Subject: two-wheel robot car chassis for our school range

Hello,

We sell robotics kits to schools under our own brand and have them made under contract. We need a two-wheel robot car chassis that pupils of twelve and up can build in one lesson with hand tools and no soldering. We expect to sell 20,000 a year. Teachers add the cells, motor driver and controller.

It must fit a storage tray 170 mm square and 110 mm deep, turn on the spot in our 200 mm maze lanes, and weigh under 400 g without cells. It carries 0.5 kg of cells and boards on top. With 3 V at the motors, the wheels should turn at 90 rpm free and the laden car should reach 0.25 m/s on a hard floor. Both drive wheels must keep their grip, laden or not. Some classes will connect 6 V and stall it, so the drive must stand 0.078 N m at each wheel.

These things have to fit:
- two LR6 (AA) cells, up to 14.5 x 50.5 mm
- our spare wheels, made for a shaft 5.4 mm across and 3.7 mm over two flats
- our forked light sensor, 14 x 6.4 mm with a 5 mm slot, which should count wheel travel in steps of 12 mm or less
- boards on M3 screws, in places we can't predict. The motor driver is up to 20 mm high and must sit under cover, yet pupils should see the wiring.

We change the hole pattern most years as boards change. Use is indoors and dry.

Our manufacturer has moulding, machining, press and sheet-cutting shops, and buys castings, springs, rubber goods, fasteners, motors and electronics from regional suppliers.

Regards,
Product manager, school range

## Design

**What the tray and the maze lane leave me**

The laden car weighs (0.334 + 0.5) x 9.81 = 8.2 N if I hold the chassis to 334 g. Each drive wheel then carries about 4 N. A badly placed load can put nearly all 8 N on one caster, so I size the casters and their deck for that.

A square plate that fills the tray sweeps 170 x 1.41 = 240 mm when it turns, too much for a 200 mm lane, so the plan is round. A single disc at the tray's limit has 227 cm² and leaves the driver bare. Two discs of 140 mm, the lower one cut in for the wheels, give 275 cm², and the upper one covers the driver. I take two decks on 30 mm standoffs.

The decks must be clear, and their holes change every year. A moulded deck needs new tooling each time, and aluminium hides the wiring. Acrylic cuts cleanly with a laser, but it can crack in a fall, and its broken edges cut. Polycarbonate is tough but chars at a laser cut, so the decks and motor brackets are milled from it, which is slower.

The worst place is the lower deck across its sensor openings, where 50 mm of width remains. A front caster pushing up 8 N at 54.5 mm would give 8 x 54.5 / (50.4 x 2.5² / 6) = 8.3 MPa in a 2.5 mm sheet, and 10.3 in the thinnest one, 2.25 mm. I allow 10 MPa for lasting load, so the lower deck is 3 mm thick: 8 x 54.5 / (50.4 x 2.75² / 6) = 6.9 MPa at its thinnest. Sharp corners would raise that further, so the openings are rounded to 1.2 mm. The upper deck and the brackets are 2.5 mm thick.

**Wheels and the two casters**

At 90 rpm a 50 mm wheel runs at only 0.24 m/s. I choose 68 mm over the tread, which gives 0.32 m/s free.

With one caster, the load's centre would have to stay on one side of the axle, and I don't know where teachers will put their boards. So there is a caster at each end, 39.5 mm ahead of the axle and 50 mm behind it. If both touched the floor along with the wheels, a small hollow would lift the tyres. I set the rollers 0.6 mm short of the floor: the car leans on one caster at a time and can rock about 1.9 degrees between them as it drives forward.

The tyre is hollow rubber, stretched 2% on its seat. A ring on the rim stands about 0.1 mm under the tread and carries it, so the tyre can't sink and use up the 0.6 mm.

Each caster roller trails 15 mm, outside its ball ring of 7.8 mm radius, so the load tips the fork. The front of the fork then needs 8 x 7.2 / 15.6 = 3.7 N of support from below. A second ball ring in a pressed cup gives it. Plate, fork and cup are pressed from DC01 and zinc plated. The rivets are cold headed. The roller is moulded in PP, with a ring cored out of one side to keep its walls thin.

**Getting 48 to 1 beside a wheel**

A size 130 motor runs at about 4,300 rpm on 3 V, so I need about 48:1. Set in line with the axle, gearbox and motor take 18.8 + 27 = 45.8 mm inboard from y = 43.4, and the two would collide in the middle. I lay the motors along the car and turn the corner with a crown gear. Two stages alone would need 6.9:1 each; a 10-tooth pinion of module 0.5 would then drive a wheel of about 35 mm, and the case is 23 mm high. Four stages on two axes 11.4 mm apart do it: 26/9 x 36/10 x 30/16 x 27/11 = 47.9.

At 0.078 N m the output teeth carry 78 / 8.1 = 9.6 N on a 2.5 mm face. The third gear's wheel takes 4.2 N on only 1.4 mm, because it runs between the motor pinion and the output gear. I estimate 39 MPa at its roots, notch included, and that has to be tested. The gears are moulded, nylon against acetal in the first three meshes. The last mesh is acetal on acetal, slow but prone to wear. The grease it needs isn't in the building order yet; it must be added, and the wear tested.

On 3 V the wheel stalls at 0.033 N m, a push of 0.97 N per tyre. With rolling resistance taken as 3% of weight, the laden car needs 0.25 N in all, or 0.004 N m a wheel. That drops the speed to about 79 rpm, or 0.28 m/s.

The output shaft is acetal and runs directly in the ABS case. The wheel overhangs: 4 N at 18.6 mm from the shoulder gives about 7 MPa over the flats. The wheel goes on by hand, and that push passes through a collar on the shaft into the case cover. I therefore keep the grip light, with four small vee ribs in the hub. I estimate 55 N to fit it.

On the inboard end sits a disc with 20 slots. One slot is 3.14 x 68 / 20 = 10.7 mm of travel. The disc stands 5.1 mm off the gearbox face, which leaves room for the fork's 4.5 mm leg, and it rises into a cross-shaped opening in the lower deck that takes the sensor.

The motor lies in a cradle between the case halves, and a soft strap over two lugs pulls it onto its seat. With the wheel off, the gearbox taken from its brackets, the disc and the strap off and the case open, a motor can be changed.

**Hanging it from the deck**

Each gearbox is clamped between two polycarbonate T brackets whose heads rest on the lower deck. A 2 mm cutter can't leave a sharp inner corner, so it runs a little past the corners of the bracket slots and those under the heads; the brackets then sit square. Sheet thickness varies by 0.25 mm, so the slots take the thickest bracket, and the brackets' holes are 0.5 mm longer than they are wide, so that the gearbox can be drawn up against any deck. The rear standoffs stand over the motor cans with 1.5 mm between can and deck. Their screws have heads 1.2 mm high, which leaves 0.3 mm.

**Cells, leads and plugs**

The cells lie in a moulded ABS holder on the upper deck, with coiled springs and riveted brass eyelets. All soldering is done before packing. Each motor has leads about 160 mm long that run under its strap, round the deck's edge and into a slack loop. Their flat plugs pass the upper deck's 3.3 mm slots, so the driver can go on either deck. The holder's leads are stowed in the empty holder with their plug. Standoffs, screws, nuts, balls, gear pins, plugs, the solder tag, the fuse and motors are bought. Suppliers make the tyres, springs, rivets and eyelets to drawing.

Shorted cells can burn a pupil, so the red lead runs through a resettable fuse just outside the holder's front wall, beside the plus contact. It holds 1.35 A, above the 1.2 A of two stalled motors on 3 V, and trips at 2.7 A, below the plug's 3 A. It lies on the upper deck in a sleeve, kept by its own leads, and covers part of one slot for boards.

**Order of building**

Gearmotors, casters, holder and tyred wheels arrive built. Pupils screw the long standoffs to the lower deck first, because the motors hide the rear pair's screws later. Then come the brackets and gearmotors, the casters, the wheels, and last the upper deck, with the holder already screwed to it, and its four nuts. Those four nuts also open it for service.

**Check against the brief**

- **Volume, 20,000 a year:** suits moulds and press tools, with the yearly hole changes left to the milling program. Not costed.
- **Tray:** met. 152.7 mm wide, 146.5 mm long with the rear roller trailing, about 97 mm high over the stowed leads.
- **Lane:** met. The tyres' corners sweep about 164 mm.
- **Mass:** met, 334 g estimated from the parts.
- **Payload, 0.5 kg:** met in the upper deck: 5 N midway between posts 80 mm apart gives 5 x 80 / 4 / (41 x 2.25² / 6) = 2.9 MPa, about 6 if the slots' notches double it, against 10. The lower deck is calculated, 6.9 MPa at its thinnest against the 10 MPa that I allow, and is to be tested under load. Notches at its openings aren't in that sum and can take it past 10; they must be worked out, and the deck thickened if they do. The load's position matters: as the rollers swing under the car, the laden centre of mass must stay within 23 mm ahead of the axle and 33 mm behind it, or the car tips. That is at rest; how far starting and braking narrow it must be worked out.
- **Speed:** 4,300 / 47.9 gives 90 rpm free with nothing to spare, so it is to be tested; a slower motor needs a lower ratio. 0.28 m/s laden is calculated, to be tested.
- **Grip:** to be tested. On a flat floor I estimate that shaft play takes 0.3 of the 0.6 mm and, laden, tyre sag up to 0.2 more. A deeper hollow, or a load far from the axle, will unload the tyres. Can the buyer keep heavy boards near the axle? If not, the casters must stand further out; a shallower hollow then lifts the tyres, so the 0.6 mm must be tried again.
- **6 V stall:** to be tested, the third gear first.
- **Cells:** met by the holder, 54 mm long inside for 50.5 mm cells and their contacts, and 29.1 mm wide for two of 14.5.
- **Spare wheels:** the shaft, 5.4 mm across and 3.7 mm over its flats, takes them, but they must also be 68 mm over the tread to keep the casters' clearance; to be tested.
- **Light sensor:** the step is met, 10.7 mm, and the opening, 15 x 7.6 mm, takes the fork. Its beam must cross the disc 3.2 to 7.5 mm below the top of the 3 mm deck; that reach is to be tested.
- **Driver under cover:** met in height, 24.7 mm clear below the lowest screw tip. Wiring is visible. The driver's hole pattern isn't given, so its fixing to the lower deck is to be tested.
- **M3 boards:** slots and holes cover much of the upper deck; each new board is to be tried.
- **Lesson build:** no soldering in class, and hand tools do it: a cross-head screwdriver, a 5.5 mm spanner and pliers for the standoffs. The time is to be tested.
- **Indoors and dry:** met with plated steel and no seals.

The weak spots aren't settled. A wheel at the loose end of its tolerance may hold with only about 9 N, so the hub's ribs need more grip or a closer tolerance. There is no switch: as it stands, the teacher must add one with the driver. Does the buyer want it in the kit? The fuse gets hot while a short lasts, and a pupil can touch its sleeve; if it can burn, it must get a guard.

Three things stay open. 1 and 2 hold up the release, 3 only the caster holes and the battery lead, as the model below doesn't have the casters further out or a switch:

1. Short the cells through the fuse, and measure how hot its sleeve gets.
2. Add the grease, settle the wheel's grip, and work out the lower deck's notches and the tipping limits. Then load and drop a car, stall it on 6 V, and do the other tests named above.
3. Ask about the boards and the switch.

design.py (build123d, millimetres) builds the pieces and their assembly, and ends with product, the parts list, where each made piece names the folder of its shop programs. Its other words: bodies: what moves as one, the first standing still; joins: how the copies of a body hold; joints: a tree, each at 0 in the pose drawn; couples: gears, screws, belts and cables; rolls: how it runs on the floor; cables: drawn only; order: each copy with the way it comes from, and how far; show: about six seconds of the product at work; along: threaded on before the wire is fixed; carries: the load of its use; yearly: how many are made in a year; spec: the ratings, loads, sizes and flows of such a product; drives: what moves each axis; tools: tool points with their payload. Part 1 of 2:

FILE: design.py
"""Round double-deck robot chassis with two geared drive wheels and two swivel casters.

It stands on its wheels and drives toward -x; its left side is -y.
"""
import math

from build123d import *


DRAFT = 0.6
SLOPE = math.tan(math.radians(DRAFT))
ON_BASE = (Align.CENTER, Align.CENTER, Align.MIN)
BOTH = (1, -1)

# Fasteners: ISO metric M3
M3, M3_PITCH, M3_HOLE = 3, 0.5, 3.3
SCREW_LENGTH, MOTOR_SCREW_LENGTH = 10, 30
PAN_D, PAN_HEIGHT = 5.6, 2.4
LOW_HEAD_D, LOW_HEAD_HEIGHT = 6, 1.2  # the rear standoffs' screws, between the deck and the motors
FLAT_HEAD_D, FLAT_HEAD_LAND, COUNTERSINK_D = 5.5, 0.3, 5.5
NUT_FLATS, NUT_HEIGHT = 5.5, 2.4

# Standoffs: M3, male and female
HEX_FLATS, LONG_STANDOFF, SHORT_STANDOFF = 4.7, 30, 12
STUD_LENGTH, STUD_CHAMFER = 6, 0.4
RELIEF_D, RELIEF_WIDTH = 2.3, 1
TAP_DRILL, TAP_DEPTH, DRILL_DEPTH = 2.5, 8.5, 9.5

# Gearmotor: the output axis is z, the motor lies along +x, the cover is on +z
CASE_NOSE, CASE_END, CASE_WIDTH, CASE_HALF, CASE_CORNER, CASE_EDGE = -11.4, 25.5, 23, 9.4, 4.5, 0.5
CASE_WALL = 1.4
CASE_FLOOR = CASE_HALF - CASE_WALL
TAB_TIP, TAB_WIDTH, TAB_HALF, TAB_HOLE_X, TAB_HOLE_D = -16.2, 5.2, 1.3, -13.6, 2.6
CRADLE_END, CRADLE_D, CRADLE_HALF, CRADLE_PLAY = 37.5, 22.6, 8.6, 0.1
CRADLE_RIB_Y, CRADLE_PINCH = 4.5, 0.05  # two ribs in each half bear on the motor's flats
LUG_X, LUG_LENGTH, LUG_WIDTH, LUG_LIP, LUG_LIP_THICK = 30, 3, 4.6, 0.8, 0.9
NUB_D, NUB_HEIGHT = 4, 1.9
MOUNT_X, MOUNT_PITCH, MOUNT_HOLE, MOUNT_BOSS = 20, 17.5, 3.15, 5.2
CASE_SCREW_X, CASE_SCREW_PITCH, CASE_SCREW_BOSS = 22.4, 10.4, 5.2
CASE_SCREW_D, CASE_SCREW_LENGTH, CASE_SCREW_HEAD, CASE_SCREW_HEAD_HEIGHT = 2, 12, 3.4, 1.3
CASE_SCREW_PILOT, CASE_SCREW_HOLE, CASE_SCREW_RECESS, CASE_SCREW_SEAT = 1.6, 2.2, 3.7, 8
MOUNTS = [(MOUNT_X, s * MOUNT_PITCH / 2) for s in BOTH]
CASE_SCREWS = [(CASE_SCREW_X, s * CASE_SCREW_PITCH / 2) for s in BOTH]
PEGS = [(x, s * y) for x, y in ((-8.4, 8.5), (7, 9.6)) for s in BOTH]
PEG_D, PEG_LENGTH, PEG_BOSS, PEG_PLAY = 1.6, 2, 3.8, 0.1
PIN_D, PIN_LENGTH, PIN_BOSS, PIN_FLOOR = 2, 18, 6, 8.3
PIN_GRIP, PIN_SLIP, PIN_PLAY = 0.03, 0.05, 0.1  # tight in the base, a slip fit in the cover, and the gears' play on it
PIN_SPARE = 0.6  # the two blind holes take the longest ISO 2338 pin, 0.5 over its length
SHAFT_D, SHAFT_FLATS, SHAFT_HALF, SHAFT_BOSS = 5.4, 3.7, 18, 7.6
WHEEL_SHOULDER, DISC_SHOULDER = 10.4, 14.5  # a light fork's 4.5 leg goes between the disc and the gearbox
SHAFT_CORE_D, SHAFT_CORE_WAIST = 1.5, 0  # cored from both ends for an even wall
RUNNING_PLAY, END_PLAY, LEAD_IN = 0.2, 0.1, 0.3

# Push fits: four ribs in each bore are crushed by its shaft
SOCKET_PLAY, CRUSH_RIB_D, CRUSH = 0.1, 0.6, 0.1
HUB_CRUSH = 0.06  # the wheel's ribs are vees with a light grip: it is pushed on by hand, against the gearbox's cover

# Gears: 26/9 x 36/10 x 30/16 x 27/11 = 47.9 to 1
PRESSURE_ANGLE, BACKLASH, PIN_X = 20, 0.07, 11.4
MOTOR_TEETH, CROWN_TEETH = 9, 26
CROWN_PINION, SECOND_TEETH = 10, 36
SECOND_PINION, THIRD_TEETH = 16, 30
THIRD_PINION, OUTPUT_TEETH = 11, 27
# Module, then in modules: profile shift, addendum, and the flank's depth, below which the root is fully round.
# With every bore's play taken up, the three spur stages keep contact ratios of 1.2 to 1.3.
TOOTH_FORMS = {MOTOR_TEETH: (0.5, 0.35, 0.9, 0.95),
               CROWN_PINION: (0.5, 0.3, 0.95, 0.9), SECOND_TEETH: (0.5, -0.5, 1.25, 0.85),
               SECOND_PINION: (0.5, 0.3, 1, 0.85), THIRD_TEETH: (0.5, -0.5, 1.2, 0.75),
               THIRD_PINION: (0.6, 0.25, 1, 0.95), OUTPUT_TEETH: (0.6, -0.25, 1.1, 0.75)}
# The crown's flanks follow the pinion's, and stay in mesh until it sinks 0.3; its play lets it sink 0.17.
CROWN_Z, CROWN_ROOT, CROWN_TIP = -4.5, -3, -1.8
CROWN_SECTIONS = [(6.3, 1, 0.28), (6.8, 1.46, 0.28), (7.3, 1.62, 0.16)]  # radius, and a tooth's width at its root and tip
CROWN_R = 7.35
SECOND_Z, SECOND_WIDTH, THIRD_Z, THIRD_WIDTH = -1, 1.9, 3.5, 1.4
GATE_POCKET_R, GATE_POCKET_D, GATE_POCKET_DEPTH = 4.4, 2.4, 0.4  # the third gear's back runs over the motor pinion, so its gate is sunk
OUTPUT_Z, OUTPUT_TOP, THRUST_COLLAR = 5.2, 7.7, 7.4
PINION_LENGTH, PINION_HUB_D, PINION_HUB = 5, 4.4, 2
PINION_END, PINION_GRIP = 0.7, 0.02  # it is pressed on until the shaft meets the closed end of its tight, ribbed bore

# Size 130 motor, from the middle of its front face along +x
MOTOR_X = CASE_END
MOTOR_D, MOTOR_FLATS, CAN_LENGTH, MOTOR_LENGTH, CAN_WALL = 20, 15, 20, 25, 0.5
NOSE_D, NOSE_LENGTH, TAIL_D, TAIL_LENGTH, CAP_EDGE = 6, 1.6, 10, 2, 1.8
TAIL_FLAT, CAP_SHELF_X, CAP_SHELF, CAP_FLUTE_D, CAP_FLUTE_ANGLE = 4, 23.5, 2, 1.6, 25
ROTOR_SHAFT_D, ROTOR_SHAFT_FRONT, ROTOR_SHAFT_BACK, SHAFT_CHAMFER = 2, -9.4, 27.3, 0.2
PINION_X = MOTOR_X + ROTOR_SHAFT_FRONT - PINION_END
ROTOR_BORE, CAP_WALL, CAP_FLOOR, CAP_SPIGOT = 2.05, 2.4, 1.2, 2.5
CAN_TAB_WIDTH, CAN_TAB_LENGTH, CAN_SLIT = 2.6, 2, 1
MAGNET_X, MAGNET_LENGTH, MAGNET_BORE, MAGNET_WIDTH = 3.5, 12, 13.6, 11
CORE_X, CORE_LENGTH, CORE_D, POLE_WIDTH, POLE_SHOE, POLE_GAP = 5, 9, 13, 2, 1, 1.6
COIL_FROM, COIL_TO, COIL_BUILD = 2.3, 4.9, 1.3
COMMUTATOR_X, COMMUTATOR_D = 18, 3.6
TAG_X, TAG_WIDTH, TAG_THICK, TAG_EYE_Y, TAG_EYE_D = 22, 2.6, 0.3, 7.3, 1.2

# Motor strap, 85 Shore A. It is drawn at its free length, 1.2 (6%) short, and pulls the motor onto its seat with about 6 N
STRAP_THICK, STRAP_WIDTH, STRAP_HOOK_WIDTH, STRAP_END_WIDTH = 1.2, 9, 11, 14
STRAP_BAR, STRAP_WINDOW, STRAP_HOOK_LENGTH, STRAP_BEND = 2.2, 4.5, 9.5, 2.4
HOOK_STRETCH, END_STRETCH = 0.6, 0.6
STRAP_HOOK, STRAP_END = LUG_X + HOOK_STRETCH, MOTOR_X + MOTOR_LENGTH - END_STRETCH
STRAP_TIP = STRAP_HOOK - STRAP_BAR

# Wheel: z points outward from the middle of the tyre
WHEEL_D, TYRE_WIDTH, RIM_D, RIM_WIDTH, RIM_BORE = 68, 26.4, 52, 25.6, 46.4
SEAT_D, FLANGE = 49, 1.5
SPINE_D, SPINE_ROOT, SPINE_CREST = 62, 1.5, 1.1  # a ring on the rim carries the hollow tyre's tread, so that it sags under 0.2 when laden
WINDOW_D, WINDOW_CORNER, LEDGE_Z, SPOKE_BACK, SPOKE_FACE = 42.6, 1.5, 10.2, 8.7, 11.7
SPOKES, SPOKE_TIP, SPOKE_TAPER, SPOKE_VALLEY, SPOKE_EDGE = 5, 5.6, 11, 5, 0.8
DISH_D, DISH_DEPTH, BUTTON_D, BUTTON_HEIGHT = 18.5, 1.3, 10.5, 0.7
RIB_THICK, RIB_DEPTH = 1.2, 3
HUB_D, HUB_END = 12, -18.6
TREAD_DEPTH, CROWN_DROP, SHOULDER_R, TREAD_PITCHES, TREAD_GAP = 0.8, 1.7, 3, 28, 1.7
TREAD_ROWS = [(1.2, 3.9, 0.3, 1.5), (5.3, 8.1, 0.8, 0.3), (9.5, 12.6, -0.3, -0.9)]  # from z, to z, and how far each end lags
SIDE_RIB_R, SIDE_RIB_D, SIDE_RIB_PROUD = 29.6, 1, 0.15
TYRE_WALL, TYRE_GRIP = 2, 0.5  # 60 Shore A; the beads go over the flanges and stay stretched 2% on the seat

# Encoder disc
DISC_D, DISC_THICK, DISC_SLOTS, DISC_SLOT_FROM, DISC_SLOT_TO, DISC_SLOT_WIDTH = 26, 3, 20, 7, 11.3, 1.1

# Caster: z = 0 is the top of its plate, and the roller trails toward +x
# It is drawn 0.6 short of the floor. The shafts' play takes 0.3 of that and the laden tyres under 0.2, so they always bear.
STEEL, CASTER_HEIGHT, TRAIL = 1, 32.9, 15
CASTER_HOLES_X, CASTER_HOLES_Y, CASTER_HOLE, CASTER_CORNER, CASTER_WAIST = 23, 29, 3.6, 4, 33
DOME_DEPTH, DOME_TOP_R, DOME_FOOT_R, FORM_R = 2.2, 11.2, 14.3, 2.5
BALL_D, BALLS, RACE_R, RACE_GAP, RACE_SLOPE, RACE_PLAY = 2.5, 18, 7.8, 1.3, 25, 0.02
RACE_DEPTH = (BALL_D - RACE_GAP) / 2 + RACE_PLAY
FORK_TOP = -(DOME_DEPTH + STEEL + RACE_GAP)
CUP_D, CUP_STEEL, CUP_TOP, CUP_FORM_R, CUP_SLOPE = 19.4, 0.6, -7.2, 1.6, 42
SMALL_BALL_D, SMALL_BALLS, SWIVEL_PLAY = 2, 22, 0.1
SMALL_BALL_Z = FORK_TOP - STEEL - RACE_DEPTH - SWIVEL_PLAY - SMALL_BALL_D / 2
FORK_R, FORK_HALF, FORK_NECK, FORK_BLEND, FORK_EDGE, FORK_BACK, FORK_LIP_R = 12.3, 8.3, 11, 12, 2, 13.6, 15
SKIRT_Z, SKIRT_END, SKIRT_BLEND, EYE_R = -8, -2.5, 8, 3.8
ROLLER_D, ROLLER_WIDTH, ROLLER_SIDE_D, ROLLER_HUB_D, ROLLER_HUB_WIDTH, ROLLER_EDGE = 25, 13, 22, 7, 14.2, 1
ROLLER_CORE_R, ROLLER_CORE, ROLLER_WEB = 7, 2.5, 3  # a ring cored out of one side keeps its walls under 4.5
ROLLER_Z = ROLLER_D / 2 - CASTER_HEIGHT
AXLE_D, AXLE_HEAD_D, AXLE_HEAD, AXLE_HOLLOW_D, AXLE_HOLLOW_DEPTH = 4, 6.8, 1.4, 2.8, 2
RIVET_HEAD_D, RIVET_HEAD = 10.4, 1.4
RIVET_SHOULDER_D, RIVET_D, RIVET_TAIL_D, RIVET_TAIL = 6, 4.6, 7, 1.2
RIVET_PLAY, ROLLER_PLAY = 0.1, 0.2

# Battery holder for two IEC LR6 (AA) cells, 14.5 x 50.5
HOLDER_LENGTH, HOLDER_WIDTH, HOLDER_HEIGHT, HOLDER_CORNER = 56.6, 31.5, 13.2, 4
HOLDER_WALL, HOLDER_END_WALL, HOLDER_SIDE = 1.1, 1.3, 5.5
CELL_D, CELL_PLAY, CELL_Z = 14.5, 0.2, 8.3
CELL_PITCH = CELL_D + CELL_PLAY
CLIPS, CLIP_TOP, CLIP_CORNER, CLIP_BLEND = [(-25.5, -11.5), (7, 25.5)], 13.2, 3, 2  # the largest cell bends a clip by 1.1
DIVIDER_LENGTH, DIVIDER_THICK, DIVIDER_TOP = 26, 1.1, 5.5  # it keeps a single cell in its bay
FLOOR_SLOT_X, FLOOR_SLOT_LENGTH, FLOOR_SLOT_WIDTH = 23, 6, 2
LEAD_HOLE_D, LEAD_HOLE_PITCH, LEAD_HOLE_Z = 2.2, 5.6, 2.8
HOLDER_SCREW_PITCH, HOLDER_PAD_D, HOLDER_PAD = 40, 7.5, 1.9  # two sunk screws between the cells
EYELET_D, EYELET_BORE, EYELET_HEAD_D, EYELET_HEAD = 2.4, 1.7, 3.8, 0.5
# The smallest coil leaves 4.1 clear round the axis, for the eyelet and the anvil behind it
WIRE_D, SPRING_RADII, SPRING_PITCH, SPRING_RISE, SPRING_TAIL = 0.5, (3.9, 3.7, 3.5, 3.3, 3.1, 2.9, 2.7, 2.5), 2, 3, 6.4

# Leads and their keyed two-way plugs: JST XH for the battery; for the motors a flat 2.54 housing that passes the deck's slots
LEAD_D, LEAD_BEND = 1.1, 3.6
MOTOR_PLUG = dict(pitch=2.54, width=5.1, length=14, height=2.5, key=0.6)
BATTERY_PLUG = dict(pitch=2.5, width=7.3, length=7.5, height=4.7, key=1)
MOTOR_LEAD_X, MOTOR_PLUG_X, MOTOR_PLUG_Y, BATTERY_PLUG_X = 33.5, 46, 3.5, 5

# Resettable fuse in its sleeve, in line with the red battery lead; its place is from the middle of the holder
FUSE_LENGTH, FUSE_WIDTH, FUSE_HEIGHT, FUSE_EDGE = 18, 9.5, 4.4, 1.5
FUSE_X, FUSE_Y = -HOLDER_LENGTH / 2 - 2, -5

# Chassis
DECK_D, LOWER_SHEET, SHEET, SHEET_TOLERANCE = 140, 3, 2.5, 0.25  # extruded polycarbonate
CUTTER_D = 2  # decks and brackets are milled
AXLE_X, AXLE_Z, MOTOR_Y = -1, WHEEL_D / 2, 34
WHEEL_Y = MOTOR_Y + WHEEL_SHOULDER - HUB_END
LOWER_Z = AXLE_Z + CASE_WIDTH / 2
LOWER_TOP = LOWER_Z + LOWER_SHEET
UPPER_Z = LOWER_TOP + LONG_STANDOFF
UPPER_TOP = UPPER_Z + SHEET
CASTER_Z = LOWER_Z - SHORT_STANDOFF
POST_X, POST_Y = 40, 34
POSTS = [(a * POST_X, s * POST_Y) for a in (-1, 1) for s in BOTH]
FRONT_CASTER_X, REAR_CASTER_X = -40.5, 49
CASTER_POSTS = [(x + a * CASTER_HOLES_X / 2, s * CASTER_HOLES_Y / 2) for x in (FRONT_CASTER_X, REAR_CASTER_X) for a in (-1, 1) for s in BOTH]
HOLDER_X = 4.5
HOLDER_SCREWS = [(HOLDER_X + a * HOLDER_SCREW_PITCH / 2, 0) for a in (-1, 1)]
BRACKET_X = AXLE_X + MOUNT_X
BRACKET_WIDTH, BRACKET_HEAD_WIDTH, BRACKET_HEAD, BRACKET_FOOT, BRACKET_CORNER, BRACKET_PLAY = 11, 18, 3.5, 12.8, 2, 0.3

# Lower deck
WAIST, WAIST_LENGTH, EAR_R = 90, 77, 3
CABLE_HOLE_X, CABLE_HOLE_D = -20, 17.5
CROSS_Y, CROSS_LENGTH, CROSS_WIDTH, CROSS_ARM, CROSS_CORNER = 17.5, 19, 15, 7.6, 1.2  # for a light fork 14 x 6.4 with a 5 slot
OVAL_Y, OVAL_LENGTH = 6.3, 4.8
SENSOR_HOLES = [(-66, 0), (-56.5, 0), (-65.5, 14.7), (-56, 19.5), (-61, 23.6), (-56.3, 33.8), (-50, 43), (48, 42.5), (56, 34), (54, 22)]

# Upper deck: each slot is x, from y, to y
SLOT_WIDTH, CENTRE_HOLE_D = 3.3, 20
CROSS_SLOTS = [(x, -21, 21) for x in (-61.5, -54, -39, 47.5)]
SIDE_SLOTS = [(-54, 37, 39), (-24, 22.5, 58.5), (-14.5, 32, 58.5), (-1.5, 22.5, 58.5), (9.5, 22.5, 58.5), (19.5, 18, 58.5), (61.3, 14.5, 20.5)]
ODD_SLOTS = [(33.5, 33, 53), (33.5, -53, -22)]
BOARD_HOLES = [(-15.7, 24.5), (-15.7, -24.5), (-20.5, 17), (33.5, 21.5), (30.5, 26.5), (26, -27)]

LEFT_WHEEL_ANGLE, RIGHT_WHEEL_ANGLE = 88, 20
FRONT_SWIVEL_ANGLE, REAR_SWIVEL_ANGLE = 270, 215


def mirrored(points):
    """The points and their twins on the other side of the centre line."""
    return sorted({(x, s * y) for x, y in points for s in BOTH})


def polar(r, degrees):
    return (r * math.cos(math.radians(degrees)), r * math.sin(math.radians(degrees)))


def turned(points, radius=0):
    """A section for revolving about z, through (r, z) points, with a radius or one for each corner."""
    with BuildSketch(Plane.XZ) as section:
        with BuildLine():
            if radius:
                FilletPolyline(*points, radius=radius, close=True)
            else:
                Polyline(*points, close=True)
        make_face()
    return section.sketch


def double_d(diameter, flats):
    """A round with two flats that face along y."""
    with BuildSketch() as section:
        Circle(diameter / 2)
        Rectangle(diameter + 1, flats, mode=Mode.INTERSECT)
    return section.sketch


def along_x(diameter, start, end):
    return Solid.make_cylinder(diameter / 2, end - start, Plane.YZ.offset(start))


def crush_ribs(length, width, crush=CRUSH):
    """Where the four ribs stand round a shaft of that length along x and width along y."""
    x, y = (size / 2 - crush + CRUSH_RIB_D / 2 for size in (length, width))
    return [(x, 0), (0, y), (-x, 0), (0, -y)]


def socket(length, width):
    """The ribbed bore for a flatted shaft."""
    with BuildSketch() as section:
        add(double_d(length + SOCKET_PLAY, width + SOCKET_PLAY))
        with Locations(*crush_ribs(length, width)):
            Circle(CRUSH_RIB_D / 2, mode=Mode.SUBTRACT)
    return section.sketch


# ---------------------------------------------------------------- decks

def lower_deck_outline():
    with BuildSketch() as plan:
        Circle(DECK_D / 2)
        with Locations(*mirrored([(0, WAIST / 2 + DECK_D / 2)])):
            Rectangle(WAIST_LENGTH, DECK_D, mode=Mode.SUBTRACT)
        fillet([v for v in plan.vertices() if abs(v.Y) > WAIST / 2 - 1], EAR_R)
        # a slot and an edge notch for each pair of motor brackets: the web between them locates the gearbox, and they take the thickest sheet
        thickest, reach = SHEET + SHEET_TOLERANCE, BRACKET_WIDTH + BRACKET_PLAY - CUTTER_D
        with Locations(*mirrored([(BRACKET_X, MOTOR_Y + s * (CASE_HALF + thickest / 2)) for s in BOTH])):
            Rectangle(reach, thickest + BRACKET_PLAY, mode=Mode.SUBTRACT)
            # the cutter runs past the corners, so that the slot's ends stay flat
            with GridLocations(reach, 0, 2, 1):
                SlotOverall(thickest + BRACKET_PLAY + CUTTER_D, CUTTER_D, rotation=90, mode=Mode.SUBTRACT)
        # crosses for the encoder discs and their light forks
        with Locations(*mirrored([(AXLE_X, CROSS_Y)])):
            RectangleRounded(CROSS_LENGTH, CROSS_ARM, CROSS_CORNER, mode=Mode.SUBTRACT)
            RectangleRounded(CROSS_ARM, CROSS_WIDTH, CROSS_CORNER, mode=Mode.SUBTRACT)
        with Locations(*mirrored([(AXLE_X, OVAL_Y)])):
            SlotOverall(OVAL_LENGTH, M3_HOLE, rotation=90, mode=Mode.SUBTRACT)
        with Locations((CABLE_HOLE_X, 0)):
            Circle(CABLE_HOLE_D / 2, mode=Mode.SUBTRACT)
        with Locations(*POSTS, *CASTER_POSTS, *mirrored(SENSOR_HOLES)):
            Circle(M3_HOLE / 2, mode=Mode.SUBTRACT)
    return plan.sketch


def make_lower_deck():
    with BuildPart() as deck:
        extrude(lower_deck_outline(), LOWER_SHEET)
        with Locations(*[(x, y, LOWER_SHEET) for x, y in CASTER_POSTS]):
            CounterSinkHole(M3_HOLE / 2, COUNTERSINK_D / 2, LOWER_SHEET, 90)
    return deck.part


def upper_deck_outline():
    slots = CROSS_SLOTS + ODD_SLOTS + [(x, s * a, s * b) for x, a, b in SIDE_SLOTS for s in BOTH]
    with BuildSketch() as plan:
        Circle(DECK_D / 2)
        Circle(CENTRE_HOLE_D / 2, mode=Mode.SUBTRACT)
        for x, start, end in slots:
            with Locations((x, (start + end) / 2)):
                SlotCenterToCenter(abs(end - start), SLOT_WIDTH, rotation=90, mode=Mode.SUBTRACT)
        with Locations(*POSTS, *BOARD_HOLES, *HOLDER_SCREWS):
            Circle(M3_HOLE / 2, mode=Mode.SUBTRACT)
    return plan.sketch


def make_upper_deck():
    with BuildPart() as deck:
        extrude(upper_deck_outline(), SHEET)
    return deck.part


def bracket_outline():
    """A T about the middle of its two holes; its head bears on the lower deck."""
    neck = LOWER_TOP - AXLE_Z
    with BuildSketch() as plan:
        with Locations((0, neck)):
            Rectangle(BRACKET_WIDTH, neck + BRACKET_FOOT, align=(Align.CENTER, Align.MAX))
            Rectangle(BRACKET_HEAD_WIDTH, BRACKET_HEAD, align=(Align.CENTER, Align.MIN))
        rows = plan.vertices().group_by(Axis.Y)
        fillet(rows[0] + rows[-1], BRACKET_CORNER)
        # the cutter runs into the corners under the head, so that it bears flat on the deck
        with Locations(*[(s * (BRACKET_WIDTH / 2 + 0.35 * CUTTER_D), neck - 0.35 * CUTTER_D) for s in BOTH]):
            Circle(CUTTER_D / 2, mode=Mode.SUBTRACT)
        # the holes are long, so that the gearbox is clamped up against a deck of any thickness
        with GridLocations(0, MOUNT_PITCH, 1, 2):
            SlotCenterToCenter(2 * SHEET_TOLERANCE, M3_HOLE, rotation=90, mode=Mode.SUBTRACT)
    return plan.sketch


def make_motor_bracket():
    with BuildPart() as bracket:
        extrude(bracket_outline(), SHEET)
    return bracket.part


def standoff(length):
    """Hexagon body on z = 0, tapped from below, with its stud on top."""
    tip, r = length + STUD_LENGTH, M3 / 2
    point = TAP_DRILL / 2 / math.tan(math.radians(59))
    with BuildPart() as post:
        with BuildSketch():
            RegularPolygon(HEX_FLATS / 2, 6, major_radius=False)
        extrude(amount=length)
        revolve(turned([(0, length), (RELIEF_D / 2, length), (RELIEF_D / 2, length + RELIEF_WIDTH), (r, length + RELIEF_WIDTH),
                        (r, tip - STUD_CHAMFER), (r - STUD_CHAMFER, tip), (0, tip)]), Axis.Z)
        revolve(turned([(0, 0), (r, 0), (r, TAP_DEPTH), (TAP_DRILL / 2, TAP_DEPTH), (TAP_DRILL / 2, DRILL_DEPTH), (0, DRILL_DEPTH + point)]),
                Axis.Z, mode=Mode.SUBTRACT)
    return post.part


def make_long_standoff():
    return standoff(LONG_STANDOFF)


def make_short_standoff():
    return standoff(SHORT_STANDOFF)


# ---------------------------------------------------------------- gearbox

def case_plan(inset=0):
    """The gearbox at its parting line."""
    with BuildSketch() as plan:
        with Locations(((CASE_NOSE + CASE_END) / 2, 0)):
            Rectangle(CASE_END - CASE_NOSE - 2 * inset, CASE_WIDTH - 2 * inset)
        fillet(plan.vertices().group_by(Axis.X)[0], CASE_CORNER - inset)
    return plan.sketch


def cradle(diameter, half, start, end):
    """Half a flat-sided barrel along x, with drafted ends."""
    with BuildPart() as barrel:
        with BuildSketch(Plane.YZ.offset(start - 1)):
            Circle(diameter / 2)
        extrude(amount=end - start + 2)
        with BuildSketch():
            with Locations(((start + end) / 2, 0)):
                Rectangle(end - start, diameter + 2)
        extrude(amount=half, taper=DRAFT, mode=Mode.INTERSECT)
    return barrel.part


def cored(diameter, small_end, large_end, x=0, y=0):
    """A drafted round along z, with that diameter at its small end."""
    length = abs(large_end - small_end)
    place = Location((x, y, small_end), (0 if large_end > small_end else 180, 0, 0))
    return place * Solid.make_cone(diameter / 2, diameter / 2 + length * SLOPE, length)


def boss(x, y, diameter, top):
    """A post from inside the floor of a case half down to z = top."""
    return cored(diameter, top, CASE_FLOOR + CASE_WALL / 2, x, y)


def pin_hole(diameter, mouth, floor):
    """The blind hole for one end of the gear pin, with its lead-in."""
    r = diameter / 2
    section = turned([(0, mouth), (r + LEAD_IN, mouth), (r, mouth + LEAD_IN), (r, floor), (0, floor)])
    return Pos(PIN_X, 0, 0) * revolve(section, Axis.Z, mode=Mode.PRIVATE)


def journal(z):
    """The output shaft's diameter between the wheel and the output gear, where it widens by its draft."""
    return SHAFT_D + 2 * (z + WHEEL_SHOULDER) * SLOPE


def case_half():
    """What base and cover share: it lies on its parting face, open toward -z."""
    bosses = [boss(x, y, d, 0) for places, d in ((MOUNTS, MOUNT_BOSS), (CASE_SCREWS, CASE_SCREW_BOSS), (PEGS, PEG_BOSS)) for x, y in places]
    lip = CRADLE_HALF + STRAP_THICK + 0.2
    with BuildPart() as room:
        extrude(case_plan(CASE_WALL), CASE_FLOOR, taper=DRAFT)
        with BuildSketch():
            with Locations(*mirrored([(CASE_END, CASE_WIDTH / 2)])):
                Rectangle(2 * (CASE_END - CASE_SCREW_X) + 2, CASE_WIDTH - CASE_SCREW_PITCH)
        extrude(amount=CASE_FLOOR, taper=-DRAFT, mode=Mode.SUBTRACT)
        add(bosses, mode=Mode.SUBTRACT)
    with BuildPart() as half:
        extrude(case_plan(), CASE_HALF, taper=DRAFT)
        fillet(half.edges().group_by(Axis.Z)[-1], CASE_EDGE)
        add(cradle(CRADLE_D, CRADLE_HALF, CASE_END - 1, CRADLE_END))
        # nose tab
        with BuildSketch():
            with Locations((CASE_NOSE, 0)):
                RectangleRounded(2 * (CASE_NOSE - TAB_TIP), TAB_WIDTH, 1)
            with Locations((TAB_HOLE_X, 0)):
                Circle(TAB_HOLE_D / 2, mode=Mode.SUBTRACT)
        extrude(amount=TAB_HALF)
        add(room.part.solids().sort_by(SortBy.VOLUME)[-1], mode=Mode.SUBTRACT)
        # seats of the motor and of its nose: the can's face bears on the drafted wall, and the halves close on its nose and flats
        seat = MOTOR_X - MOTOR_FLATS / 2 * SLOPE
        add(cradle(MOTOR_D + 2 * CRADLE_PLAY, MOTOR_FLATS / 2 + CRADLE_PLAY, seat, CRADLE_END + 2), mode=Mode.SUBTRACT)
        add(along_x(NOSE_D, MOTOR_X - 2, MOTOR_X + 2), mode=Mode.SUBTRACT)
        with Locations(*[(0, s * CRADLE_RIB_Y, MOTOR_FLATS / 2 - CRADLE_PINCH + CRUSH_RIB_D / 2) for s in BOTH]):
            add(along_x(CRUSH_RIB_D, MOTOR_X + 1.5, CRADLE_END - 1.5))
        # hook for the strap, over the window that forms its lip
        with BuildSketch(Plane.XZ):
            Polygon((LUG_X, CRADLE_HALF), (LUG_X + LUG_LENGTH, CRADLE_HALF), (LUG_X + 0.8, lip + LUG_LIP_THICK),
                    (LUG_X - LUG_LIP, lip + LUG_LIP_THICK), (LUG_X - LUG_LIP, lip), (LUG_X, lip), align=None)
        extrude(amount=LUG_WIDTH / 2, both=True)
        add(lug_window(), mode=Mode.SUBTRACT)
        add([cored(MOUNT_HOLE, CASE_HALF, 0, x, y) for x, y in MOUNTS], mode=Mode.SUBTRACT)
    return half.part


def lug_window():
    with BuildPart() as window:
        with Locations((LUG_X, 0, 0)):
            Box(LUG_LIP + 0.3, LUG_WIDTH + 0.4, CRADLE_HALF + STRAP_THICK + 0.2, align=(Align.MAX, Align.CENTER, Align.MIN))
    return window.part


def make_case_cover():
    """The inboard half, with the screw heads, the peg sockets and the nub over the gear pin."""
    with BuildPart() as cover:
        add(case_half())
        with Locations((PIN_X, 0, CASE_HALF)):
            Cylinder(NUB_D / 2, NUB_HEIGHT, align=ON_BASE)
        fillet(cover.edges().group_by(Axis.Z)[-1], CASE_EDGE)
        add(pin_hole(PIN_D + PIN_SLIP, CASE_FLOOR, PIN_LENGTH + PIN_SPARE - PIN_FLOOR), mode=Mode.SUBTRACT)
        add(cored(SHAFT_D + 2 * (DISC_SHOULDER - CASE_HALF) * SLOPE + RUNNING_PLAY, CASE_HALF, 0), mode=Mode.SUBTRACT)
        add([cored(CASE_SCREW_HOLE, CASE_SCREW_SEAT, 0, x, y) for x, y in CASE_SCREWS], mode=Mode.SUBTRACT)
        add([cored(CASE_SCREW_RECESS, CASE_SCREW_SEAT, CASE_HALF, x, y) for x, y in CASE_SCREWS], mode=Mode.SUBTRACT)
        add([cored(PEG_D + PEG_PLAY, PEG_LENGTH + 0.5, 0, x, y) for x, y in PEGS], mode=Mode.SUBTRACT)
    return cover.part


def make_case_base():
    """The outboard half, with the long bearing of the output shaft, the boss of the gear pin and four pegs."""
    with BuildPart() as base:
        add(case_half())
        add([boss(0, 0, SHAFT_BOSS, END_PLAY - SECOND_Z), boss(PIN_X, 0, PIN_BOSS, END_PLAY - CROWN_Z)])
        add(cored(journal(-CASE_HALF) + RUNNING_PLAY, CASE_HALF, 0), mode=Mode.SUBTRACT)
        add(pin_hole(PIN_D - PIN_GRIP, END_PLAY - CROWN_Z, PIN_FLOOR), mode=Mode.SUBTRACT)
        add([cored(CASE_SCREW_PILOT - 0.1, CASE_SCREW_LENGTH - CASE_SCREW_SEAT + 1.5, 0, x, y) for x, y in CASE_SCREWS], mode=Mode.SUBTRACT)
        with Locations(*[(x, y, -PEG_LENGTH) for x, y in PEGS]):
            Cylinder(PEG_D / 2, PEG_LENGTH, align=ON_BASE)
        chamfer(base.edges().group_by(Axis.Z)[0], LEAD_IN)
    return base.part


def spur(teeth):
    """An involute outline with round roots and a tooth on +x."""
    module, shift, addendum, depth = TOOTH_FORMS[teeth]
    alpha, pitch = math.radians(PRESSURE_ANGLE), module * teeth / 2
    base, tip, foot = pitch * math.cos(alpha), pitch + module * (shift + addendum), pitch + module * (shift - depth)
    thickness = module * (math.pi / 2 + 2 * shift * math.tan(alpha)) - BACKLASH

    def half_angle(r):
        roll = math.acos(min(1, base / r))
        return math.degrees(thickness / (2 * pitch) + math.tan(alpha) - alpha - math.tan(roll) + roll)

    start = max(base, foot)
    radii = (tip, (start + tip) / 2, start)
    with BuildLine() as tooth:
        for s in (-1, 1):
            flank = ThreePointArc(*[polar(r, s * half_angle(r)) for r in radii])
            if start > foot:
                flank = Line(flank @ 1, polar(foot, s * half_angle(foot)))
        Line(polar(tip, -half_angle(tip)), polar(tip, half_angle(tip)))
        TangentArc(flank @ 1, polar(foot, 360 / teeth - half_angle(foot)), tangent=flank % 1)
    with BuildSketch() as outline:
        make_face([edge.rotate(Axis.Z, 360 * k / teeth) for k in range(teeth) for edge in tooth.edges()])
    return outline.sketch


def make_motor_pinion():
    """Its closed end is on z = 0; the hub behind the teeth takes the shaft first."""
    length = PINION_LENGTH + PINION_HUB
    with BuildPart() as gear:
        extrude(spur(MOTOR_TEETH), PINION_LENGTH)
        with Locations((0, 0, PINION_LENGTH)):
            Cylinder(PINION_HUB_D / 2, PINION_HUB, align=ON_BASE)
        with Locations((0, 0, length)):
            Hole((ROTOR_SHAFT_D - PINION_GRIP) / 2, length - PINION_END)
        chamfer(gear.faces().sort_by(Axis.Z)[-1].inner_wires()[0].edges(), LEAD_IN)
        # the ribs begin a diameter inside the mouth, where the shaft already runs true
        with Locations(*[(x, y, PINION_END) for x, y in crush_ribs(ROTOR_SHAFT_D, ROTOR_SHAFT_D)]):
            Cylinder(CRUSH_RIB_D / 2, length - PINION_END - ROTOR_SHAFT_D, align=ON_BASE)
            with Locations((0, 0, length - PINION_END - ROTOR_SHAFT_D)):
                Cone(CRUSH_RIB_D / 2, CRUSH_RIB_D / 4, 2 * LEAD_IN, align=ON_BASE)
    return gear.part


def make_crown_gear():
    root, tip = CROWN_ROOT - CROWN_Z, CROWN_TIP - CROWN_Z
    with BuildPart() as tooth:
        for x, wide, narrow in CROWN_SECTIONS:
            with BuildSketch(Plane.YZ.offset(x)):
                Polygon((-wide / 2, root), (wide / 2, root), (narrow / 2, tip), (-narrow / 2, tip), align=None)
        loft(ruled=True)
    with BuildPart() as gear:
        Cylinder(CROWN_R, root, align=ON_BASE)
        with PolarLocations(0, CROWN_TEETH, 180 / CROWN_TEETH):
            add(tooth.part)
        extrude(spur(CROWN_PINION), THIRD_Z - END_PLAY - CROWN_Z)
        Hole((PIN_D + PIN_PLAY) / 2)
    return gear.part


def make_second_gear():
    height = OUTPUT_Z - END_PLAY - SECOND_Z
    with BuildPart() as gear:
        extrude(spur(SECOND_TEETH), SECOND_WIDTH)
        extrude(spur(SECOND_PINION), height)
        add(cored(journal(SECOND_Z) + RUNNING_PLAY, 0, height), mode=Mode.SUBTRACT)
    return gear.part


def gate_pocket():
    return cored(GATE_POCKET_D, GATE_POCKET_DEPTH, 0, GATE_POCKET_R)


def make_third_gear():
    with BuildPart() as gear:
        extrude(spur(THIRD_TEETH), THIRD_WIDTH)
        extrude(spur(THIRD_PINION), CASE_FLOOR - END_PLAY - THIRD_Z)
        Hole((PIN_D + PIN_PLAY) / 2)
        add(gate_pocket(), mode=Mode.SUBTRACT)
    return gear.part


def make_output_shaft():
    with BuildPart() as shaft:
        add([cored(SHAFT_D, -WHEEL_SHOULDER, OUTPUT_TOP), cored(SHAFT_D, DISC_SHOULDER, OUTPUT_TOP)], rotation=(0, 0, 90))
        for shoulder in (Plane.XY.offset(DISC_SHOULDER), Plane.YX.offset(WHEEL_SHOULDER).rotated((0, 0, 90))):
            extrude(shoulder * double_d(SHAFT_D, SHAFT_FLATS), SHAFT_HALF - abs(shoulder.origin.Z), taper=DRAFT)
        ends = shaft.edges().group_by(Axis.Z)
        chamfer(ends[0] + ends[-1], LEAD_IN)
        extrude(spur(OUTPUT_TEETH).moved(Pos(0, 0, OUTPUT_Z)), OUTPUT_TOP - OUTPUT_Z)
        with Locations((0, 0, OUTPUT_TOP)):
            Cylinder(THRUST_COLLAR / 2, CASE_FLOOR - END_PLAY - OUTPUT_TOP, align=ON_BASE)
        add([cored(SHAFT_CORE_D, SHAFT_CORE_WAIST, s * SHAFT_HALF) for s in BOTH], mode=Mode.SUBTRACT)
    return shaft.part


def strap_bow(out):
    """The solid U inside the strap (out = 0), or with the strap's thickness round it."""
    tip, end = STRAP_TIP, STRAP_END
    half = [CRADLE_HALF + out + (CRADLE_END - x) * SLOPE * 0.9 for x in (tip, end + out)]
    with BuildSketch(Plane.XZ) as bow:
        Polygon((tip, -half[0]), (end + out, -half[1]), (end + out, half[1]), (tip, half[0]), align=None)
        fillet(bow.vertices().group_by(Axis.X)[-1], STRAP_BEND + out)
    return extrude(bow.sketch, STRAP_END_WIDTH, both=True, mode=Mode.PRIVATE)


def make_motor_strap():
    tip, end = STRAP_TIP, STRAP_END
    straight = CRADLE_HALF - STRAP_BEND - 0.3
    outer, inner = strap_bow(STRAP_THICK), strap_bow(0)
    with BuildPart() as strap:
        with BuildSketch():
            with Locations((tip, 0)):
                RectangleRounded(STRAP_HOOK_LENGTH, STRAP_HOOK_WIDTH, 1.5, align=(Align.MIN, Align.CENTER))
                Rectangle(end + STRAP_THICK - tip, STRAP_WIDTH, align=(Align.MIN, Align.CENTER))
            with Locations((STRAP_HOOK, 0)):
                Rectangle(STRAP_WINDOW, LUG_WIDTH + 0.6, align=(Align.MIN, Align.CENTER), mode=Mode.SUBTRACT)
        extrude(amount=CASE_WIDTH, both=True)
        # the end widens into a ring round the motor's tail
        with BuildSketch(Plane.YZ.offset(end)):
            Circle(STRAP_END_WIDTH / 2)
            Rectangle(STRAP_END_WIDTH, 2 * straight, mode=Mode.INTERSECT)
        extrude(amount=STRAP_THICK)
        add(outer, mode=Mode.INTERSECT)
        add(inner, mode=Mode.SUBTRACT)
        with Locations((end, 0, 0)):
            Cylinder(TAIL_D / 2 + CRADLE_PLAY, 3 * STRAP_THICK, rotation=(0, 90, 0), mode=Mode.SUBTRACT)
    return strap.part


def make_encoder_disc():
    with BuildPart() as disc:
        with BuildSketch():
            Circle(DISC_D / 2)
            with PolarLocations((DISC_SLOT_FROM + DISC_SLOT_TO) / 2, DISC_SLOTS):
                Rectangle(DISC_SLOT_TO - DISC_SLOT_FROM, DISC_SLOT_WIDTH, mode=Mode.SUBTRACT)
            add(socket(SHAFT_D, SHAFT_FLATS), mode=Mode.SUBTRACT)
        extrude(amount=DISC_THICK)
    return disc.part


# ---------------------------------------------------------------- bought motor

def motor_section(x, inset=0):
    return Plane.YZ.offset(x) * double_d(MOTOR_D - 2 * inset, MOTOR_FLATS - 2 * inset)


def make_motor_can():
    with BuildPart() as can:
        extrude(motor_section(0), CAN_LENGTH)
        fillet(can.edges().group_by(Axis.X)[0], 0.8)
        extrude(motor_section(CAN_WALL, CAN_WALL), CAN_LENGTH, mode=Mode.SUBTRACT)
        add(along_x(NOSE_D, -NOSE_LENGTH, 0))
        add(along_x(NOSE_D - 2 * CAN_WALL, -NOSE_LENGTH, CAN_WALL), mode=Mode.SUBTRACT)
        # slits beside the two tabs that keep the cap on
        with Locations(*[(CAN_LENGTH, 0, s * (CAN_TAB_WIDTH + CAN_SLIT) / 2) for s in BOTH]):
            Box(2 * CAN_TAB_LENGTH, MOTOR_D + 1, CAN_SLIT, mode=Mode.SUBTRACT)
        # their ends are bent into the cap's notches
        with Locations(*mirrored([(CAN_LENGTH, MOTOR_D / 2 - CAP_WALL / 4 - 0.05)])):
            Box(CAN_WALL, CAP_WALL / 2 - 0.1, CAN_TAB_WIDTH, align=(Align.MIN, Align.CENTER, Align.CENTER))
    return can.part


def make_motor_bush():
    with BuildPart() as bush:
        add(along_x(NOSE_D - 2 * CAN_WALL, -NOSE_LENGTH, CAN_WALL))
        add(along_x(ROTOR_BORE, -NOSE_LENGTH, CAN_WALL), mode=Mode.SUBTRACT)
    return bush.part


def make_motor_cap():
    spigot = CAN_LENGTH - CAP_SPIGOT
    with BuildPart() as cap:
        extrude(motor_section(CAN_LENGTH), MOTOR_LENGTH - CAN_LENGTH)
        fillet(cap.edges().group_by(Axis.X)[-1], CAP_EDGE)
        extrude(motor_section(spigot, CAN_WALL), CAN_LENGTH - spigot)
        extrude(motor_section(spigot, CAP_WALL), MOTOR_LENGTH - CAP_FLOOR - spigot, mode=Mode.SUBTRACT)
        add(along_x(TAIL_D, MOTOR_LENGTH, MOTOR_LENGTH + TAIL_LENGTH))
        # on the tags' side: a flat on the tail, a shelf behind the tags and a flute beside each
        with Locations((MOTOR_LENGTH, 0, -TAIL_FLAT), (CAP_SHELF_X, 0, CAP_SHELF - MOTOR_FLATS / 2)):
            Box(MOTOR_D, MOTOR_D, MOTOR_FLATS, align=(Align.MIN, Align.CENTER, Align.MAX), mode=Mode.SUBTRACT)
        with Locations(*[(0, *polar(MOTOR_D / 2, s * (90 - CAP_FLUTE_ANGLE) - 90)) for s in BOTH]):
            add(along_x(CAP_FLUTE_D, CAN_LENGTH + CAN_WALL, MOTOR_LENGTH), mode=Mode.SUBTRACT)
        add(along_x(ROTOR_BORE, spigot, ROTOR_SHAFT_BACK), mode=Mode.SUBTRACT)
        with Locations(*mirrored([(MOTOR_LENGTH, MOTOR_D / 2)])):
            Box(2 * (MOTOR_LENGTH - CAN_LENGTH), CAP_WALL, CAN_TAB_WIDTH + CAN_SLIT, mode=Mode.SUBTRACT)
        add([place * make_motor_brush() for place in BRUSH_PLACES], mode=Mode.SUBTRACT)
    return cap.part


def make_motor_brush():
    """A leaf that lies on the commutator and ends outside in its solder tag."""
    with BuildPart() as brush:
        with Locations((TAG_X, COMMUTATOR_D / 2, -MOTOR_FLATS / 2)):
            Box(TAG_WIDTH, TAG_THICK, MOTOR_FLATS / 2 + 1.5, align=(Align.CENTER, Align.MIN, Align.MIN))
        with BuildSketch(Plane.XY.offset(-MOTOR_FLATS / 2)):
            with Locations((TAG_X, COMMUTATOR_D / 2)):
                Rectangle(TAG_WIDTH, TAG_EYE_Y - COMMUTATOR_D / 2, align=(Align.CENTER, Align.MIN))
            with Locations((TAG_X, TAG_EYE_Y)):
                Circle(TAG_WIDTH / 2)
                Circle(TAG_EYE_D / 2, mode=Mode.SUBTRACT)
        extrude(amount=-TAG_THICK)
    return brush.part


BRUSH_PLACES = [Location(), Pos(2 * TAG_X, 0, 0) * Rot(0, 0, 180)]


def make_motor_magnet():
    with BuildPart() as magnet:
        with BuildSketch(Plane.YZ.offset(MAGNET_X)):
            Circle(MOTOR_D / 2 - CAN_WALL)
            Circle(MAGNET_BORE / 2, mode=Mode.SUBTRACT)
            Rectangle(MOTOR_D, MAGNET_WIDTH, align=(Align.MIN, Align.CENTER), mode=Mode.INTERSECT)
        extrude(amount=MAGNET_LENGTH)
    return magnet.part


def make_motor_rotor():
    with BuildPart() as rotor:
        with BuildSketch(Plane.YZ.offset(CORE_X)):
            Circle(CORE_D / 2)
            Circle(CORE_D / 2 - POLE_SHOE, mode=Mode.SUBTRACT)
            with PolarLocations(CORE_D / 2, 3, 60):
                Rectangle(4 * POLE_SHOE, POLE_GAP, mode=Mode.SUBTRACT)
            with PolarLocations(0, 3):
                Rectangle((CORE_D - POLE_SHOE) / 2, POLE_WIDTH, align=(Align.MIN, Align.CENTER))
            Circle(POLE_WIDTH)
        extrude(amount=CORE_LENGTH)
        add(along_x(ROTOR_SHAFT_D, ROTOR_SHAFT_FRONT, ROTOR_SHAFT_BACK))
        chamfer(rotor.edges().group_by(Axis.X)[0], SHAFT_CHAMFER)
        add(along_x(2 * ROTOR_SHAFT_D, CAN_WALL + END_PLAY, CORE_X - 2 * COIL_BUILD))
    return rotor.part


def make_motor_winding():
    """A coil on each of the three poles, with its lead to the commutator."""
    with BuildPart() as coil:
        with BuildSketch(Plane.XZ.offset(-COIL_FROM)):
            with Locations((CORE_X + CORE_LENGTH / 2, 0)):
                RectangleRounded(CORE_LENGTH + 2 * COIL_BUILD, POLE_WIDTH + 2 * COIL_BUILD, COIL_BUILD)
                Rectangle(CORE_LENGTH, POLE_WIDTH, mode=Mode.SUBTRACT)
        extrude(amount=COIL_FROM - COIL_TO)
        with Locations((CORE_X + CORE_LENGTH, COIL_FROM, 0)):
            Box(COMMUTATOR_X - CORE_X - CORE_LENGTH, TAG_THICK, TAG_THICK, align=(Align.MIN, Align.MIN, Align.CENTER))
    with BuildPart() as winding:
        add(along_x(COMMUTATOR_D, COMMUTATOR_X, MOTOR_LENGTH - CAP_FLOOR - END_PLAY))
        add(along_x(2 * (COIL_FROM + 2 * TAG_THICK), COMMUTATOR_X, COMMUTATOR_X + CAN_WALL))
        add([coil.part.rotate(Axis.X, 120 * k) for k in range(3)])
        add(along_x(ROTOR_SHAFT_D, 0, MOTOR_LENGTH), mode=Mode.SUBTRACT)
    return winding.part


# ---------------------------------------------------------------- wheel

def spoke_star():
    """Five tapered spokes that meet in round valleys."""
    reach, taper = RIM_BORE / 2 + 0.5, math.tan(math.radians(SPOKE_TAPER))
    tip = SPOKE_TIP / 2 - (reach - WINDOW_D / 2) * taper
    between = math.radians(180 / SPOKES)
    valley = (tip + reach * taper) / (math.sin(between) + math.cos(between) * taper)
    corners = []
    for k in range(SPOKES):
        turn = 360 * k / SPOKES
        corners += [tuple(Vector(reach, s * tip).rotate(Axis.Z, turn))[:2] for s in (-1, 1)] + [polar(valley, turn + 180 / SPOKES)]
    with BuildSketch() as star:
        Polygon(*corners, align=None)
        fillet(star.vertices().sort_by_distance((0, 0, 0))[:SPOKES], SPOKE_VALLEY)
    return star.sketch

def make_rim():
    edge, seat, bore, ledge = RIM_WIDTH / 2, SEAT_D / 2, RIM_BORE / 2, WINDOW_D / 2
    inner = bore - (edge + SPOKE_BACK) * SLOPE
    hub_root = HUB_D / 2 + (SPOKE_BACK - HUB_END) * SLOPE
    floor = SPOKE_FACE - DISH_DEPTH
    with BuildPart() as rim:
        revolve(turned([(bore, -edge), (RIM_D / 2, -edge), (RIM_D / 2, FLANGE - edge), (seat, FLANGE - edge), (seat, edge - FLANGE),
                        (RIM_D / 2, edge - FLANGE), (RIM_D / 2, edge), (bore, edge), (bore - 0.2, LEDGE_Z), (ledge, LEDGE_Z),
                        (ledge, SPOKE_BACK), (inner, SPOKE_BACK)], [0.6, 0.6, 0, 0, 0, 0, 0.6, 0.6, 0, 0, 0, 0]), Axis.Z)
        revolve(turned([(seat, -SPINE_ROOT / 2), (SPINE_D / 2, -SPINE_CREST / 2), (SPINE_D / 2, SPINE_CREST / 2), (seat, SPINE_ROOT / 2)], [0, 0.4, 0.4, 0]), Axis.Z)
        # blends in the corners between the spokes and the ledge
        with BuildSketch(Plane.XY.offset(SPOKE_BACK), mode=Mode.PRIVATE) as windows:
            Circle(ledge)
            add(spoke_star(), mode=Mode.SUBTRACT)
            fillet(windows.vertices().sort_by_distance((0, 0, 0))[-2 * SPOKES:], WINDOW_CORNER)
        with Locations((0, 0, SPOKE_BACK)):
            Cylinder(ledge, LEDGE_Z - SPOKE_BACK, align=ON_BASE)
        extrude(windows.sketch, LEDGE_Z - SPOKE_BACK, dir=(0, 0, 1), mode=Mode.SUBTRACT)
        with BuildPart() as star:
            extrude(spoke_star().moved(Pos(0, 0, SPOKE_BACK)), SPOKE_FACE - SPOKE_BACK)
            fillet(star.edges().group_by(Axis.Z)[-1], SPOKE_EDGE)
            revolve(turned([(0, floor + BUTTON_HEIGHT), (BUTTON_D / 2 - 0.4, floor + BUTTON_HEIGHT), (BUTTON_D / 2, floor), (DISH_D / 2 - 0.8, floor),
                            (DISH_D / 2, SPOKE_FACE), (0, SPOKE_FACE)]), Axis.Z, mode=Mode.SUBTRACT)
        # a rib behind each spoke
        with BuildSketch(Plane.XY.offset(SPOKE_BACK)):
            with PolarLocations((HUB_D / 2 + bore) / 2, SPOKES):
                Rectangle(bore - HUB_D / 2 + 1, RIB_THICK)
        extrude(amount=-RIB_DEPTH, taper=DRAFT)
        with Locations((0, 0, HUB_END)):
            Cone(HUB_D / 2, hub_root, SPOKE_BACK - HUB_END, align=ON_BASE)
        mouth = double_d(SHAFT_D + SOCKET_PLAY, SHAFT_FLATS + SOCKET_PLAY)
        extrude(mouth.moved(Pos(0, 0, HUB_END)), SPOKE_BACK - HUB_END, taper=DRAFT, mode=Mode.SUBTRACT)
        chamfer(rim.faces().sort_by(Axis.Z)[0].inner_wires()[0].edges(), LEAD_IN)
        with BuildSketch(Plane.XY.offset(HUB_END + 2 * LEAD_IN)):
            with Locations(*crush_ribs(SHAFT_D, SHAFT_FLATS, HUB_CRUSH)):
                RegularPolygon(CRUSH_RIB_D / 2, 4)
        extrude(amount=SPOKE_BACK - HUB_END - LEAD_IN, taper=-DRAFT)
    return rim.part


def tyre_outline(depth):
    """The section out to the top of the tread (depth = 0), or so much below it."""
    crown, side, lip = WHEEL_D / 2 - depth, TYRE_WIDTH / 2, RIM_WIDTH / 2
    foot = [(SEAT_D / 2 - TYRE_GRIP, lip - FLANGE), (RIM_D / 2, lip - FLANGE), (RIM_D / 2, lip - 0.3)]
    with BuildSketch(Plane.XZ) as section:
        with BuildLine():
            shoulder = crown - CROWN_DROP
            ThreePointArc((shoulder, -side), (crown, 0), (shoulder, side))
            for s in BOTH:
                Polyline(*[(r, s * z) for r, z in (*foot, (RIM_D / 2 + 0.8, side), (shoulder, side))])
            Line((foot[0][0], -foot[0][1]), foot[0])
        make_face()
        fillet(section.vertices().group_by(Axis.X)[-1], SHOULDER_R - depth / 2)
    return section.sketch


def tyre_hollow():
    """The air space between the two beads."""
    bead, roof = RIM_WIDTH / 2 - FLANGE - TYRE_WALL, WHEEL_D / 2 - TREAD_DEPTH - TYRE_WALL
    side, seat = TYRE_WIDTH / 2 - TYRE_WALL, SEAT_D / 2 - 1
    half = [(seat, bead), (RIM_D / 2 + 0.6, bead), (RIM_D / 2 + 2, side - 0.6), (roof - 0.5, side - 3.5)]
    return turned([*half, (roof, 0), *[(r, -z) for r, z in half[::-1]]], [0, 1, 1, 6, 60, 6, 1, 1, 0])


def make_tyre():
    """Six rows of blocks in a shallow S, the same whichever way round it is fitted."""
    half = (math.pi * WHEEL_D / TREAD_PITCHES - TREAD_GAP) / 2
    skin = revolve(tyre_outline(0), Axis.Z, mode=Mode.PRIVATE).rotate(Axis.Z, 180)
    with BuildPart() as blocks:
        with BuildSketch(Plane.YZ.offset(RIM_D / 2 + 1.5)):
            for start, end, lag_in, lag_out in TREAD_ROWS:
                for turn in (0, 180):
                    Polygon((lag_in - half, start), (lag_in + half, start), (lag_out + half, end), (lag_out - half, end), align=None, rotation=turn)
        extrude(amount=WHEEL_D / 2)
        add(skin, mode=Mode.INTERSECT)
    with BuildPart() as tyre:
        revolve(tyre_outline(TREAD_DEPTH), Axis.Z)
        # a rib round each side wall, where the tread ends
        with Locations(*[(0, 0, s * (TYRE_WIDTH / 2 + SIDE_RIB_PROUD - SIDE_RIB_D / 2)) for s in BOTH]):
            Torus(SIDE_RIB_R, SIDE_RIB_D / 2)
        with PolarLocations(0, TREAD_PITCHES):
            add(blocks.part)
        revolve(tyre_hollow(), Axis.Z, mode=Mode.SUBTRACT)
    return tyre.part


# ---------------------------------------------------------------- caster

def race(level, depth, slope=RACE_SLOPE, radius=FORM_R):
    """Corners of a sheet's middle line across a ball groove that is pressed so far up (or down) from that level."""
    height = abs(depth) + radius * (1 / math.cos(math.radians(slope)) - 1)
    half = height / math.tan(math.radians(slope))
    return [(RACE_R - half, level), (RACE_R, level + math.copysign(height, depth)), (RACE_R + half, level)]


def under(line, side, bottom, thick=STEEL, radius=FORM_R):
    """The section below the upper (1) or lower (-1) face of a round pressing with that middle line."""
    angles = [math.atan2(b[1] - a[1], b[0] - a[0]) for a, b in zip(line, line[1:])]
    points, radii = [], []
    for (r, z), before, after in zip(line, [0] + angles, angles + [0]):
        mean, reach = (before + after) / 2, side * thick / 2 / math.cos((after - before) / 2)
        points.append((r - reach * math.sin(mean), z + reach * math.cos(mean)))
        radii.append(0 if before == after else radius - side * math.copysign(thick / 2, after - before))
    return turned([*points, (line[-1][0], bottom), (0, bottom)], [*radii, 0, 0])


def plate_line(reach):
    level = -DOME_DEPTH - STEEL / 2
    return [(0, level), *race(level, RACE_DEPTH), (DOME_TOP_R, level), (DOME_FOOT_R, -STEEL / 2), (reach, -STEEL / 2)]


def cup_line(reach):
    level, groove = CUP_TOP - CUP_STEEL / 2, SMALL_BALL_Z - SMALL_BALL_D / 2 - RACE_PLAY
    return [(0, level), *race(level, groove - CUP_TOP, CUP_SLOPE, CUP_FORM_R), (reach, level)]


def caster_plate_outline():
    x, y = CASTER_HOLES_X / 2 + CASTER_CORNER, CASTER_HOLES_Y / 2 + CASTER_CORNER + 0.6
    with BuildSketch() as plan:
        with BuildLine():
            for s in BOTH:
                Line((s * x, -y - 0.8), (s * x, y + 0.8))
                ThreePointArc((-x, s * (y + 0.8)), (0, s * CASTER_WAIST / 2), (x, s * (y + 0.8)))
        make_face()
        fillet(plan.vertices(), CASTER_CORNER)
    return plan.sketch


def make_caster_plate():
    line = plate_line(CASTER_HOLES_Y)
    with BuildPart() as plate:
        revolve(under(line, 1, ROLLER_Z), Axis.Z)
        revolve(under(line, -1, ROLLER_Z), Axis.Z, mode=Mode.SUBTRACT)
        extrude(caster_plate_outline(), CASTER_HEIGHT, both=True, mode=Mode.INTERSECT)
        Hole((RIVET_D + RIVET_PLAY) / 2)
        with GridLocations(CASTER_HOLES_X, CASTER_HOLES_Y, 2, 2):
            Hole(CASTER_HOLE / 2)
    return plate.part


def make_ball_cup():
    """It lies on the rivet's head, and keeps the small balls against the back of the fork's groove."""
    line = cup_line(CUP_D)
    with BuildPart() as cup:
        revolve(under(line, 1, ROLLER_Z, CUP_STEEL, CUP_FORM_R), Axis.Z)
        revolve(under(line, -1, ROLLER_Z, CUP_STEEL, CUP_FORM_R), Axis.Z, mode=Mode.SUBTRACT)
        Cylinder(CUP_D / 2, CASTER_HEIGHT, mode=Mode.INTERSECT)
        Hole((RIVET_SHOULDER_D + RIVET_PLAY) / 2)
    return cup.part


def fork_form(inset, back, bottom):
    """The solid that the fork's outside (inset = 0) or inside (inset = STEEL) encloses, open toward x = back."""
    r, half = FORK_R - inset, FORK_HALF - inset
    touch = math.atan2(FORK_HALF, FORK_NECK) + math.acos(FORK_R / math.hypot(FORK_NECK, FORK_HALF))
    neck = (r - half * math.sin(touch)) / math.cos(touch)
    x, y = polar(r, math.degrees(touch))
    level = FORK_TOP - STEEL / 2
    line = [(0, level), *race(level, -RACE_DEPTH), (back + FORK_R, level)]
    with BuildPart() as form:
        with BuildSketch(Plane.XY.offset(FORK_TOP - inset)):
            with BuildLine():
                ThreePointArc((x, y), (-r, 0), (x, -y))
                for s in BOTH:
                    FilletPolyline((x, s * y), (neck, s * half), (back, s * half), radius=FORK_BLEND + inset)
                Line((back, half), (back, -half))
            make_face()
        extrude(amount=FORK_TOP - inset - bottom, dir=(0, 0, -1))
        fillet(form.edges().group_by(Axis.Z)[-1].sort_by(Axis.X)[:-1], FORK_EDGE - inset)
        with BuildPart(mode=Mode.SUBTRACT):
            with Locations((0, 0, FORK_TOP - inset)):
                Cylinder(DOME_TOP_R, 2 * STEEL, align=(Align.CENTER, Align.CENTER, Align.MAX))
            revolve(under(line, -1 if inset else 1, bottom), Axis.Z, mode=Mode.SUBTRACT)
    return form.part
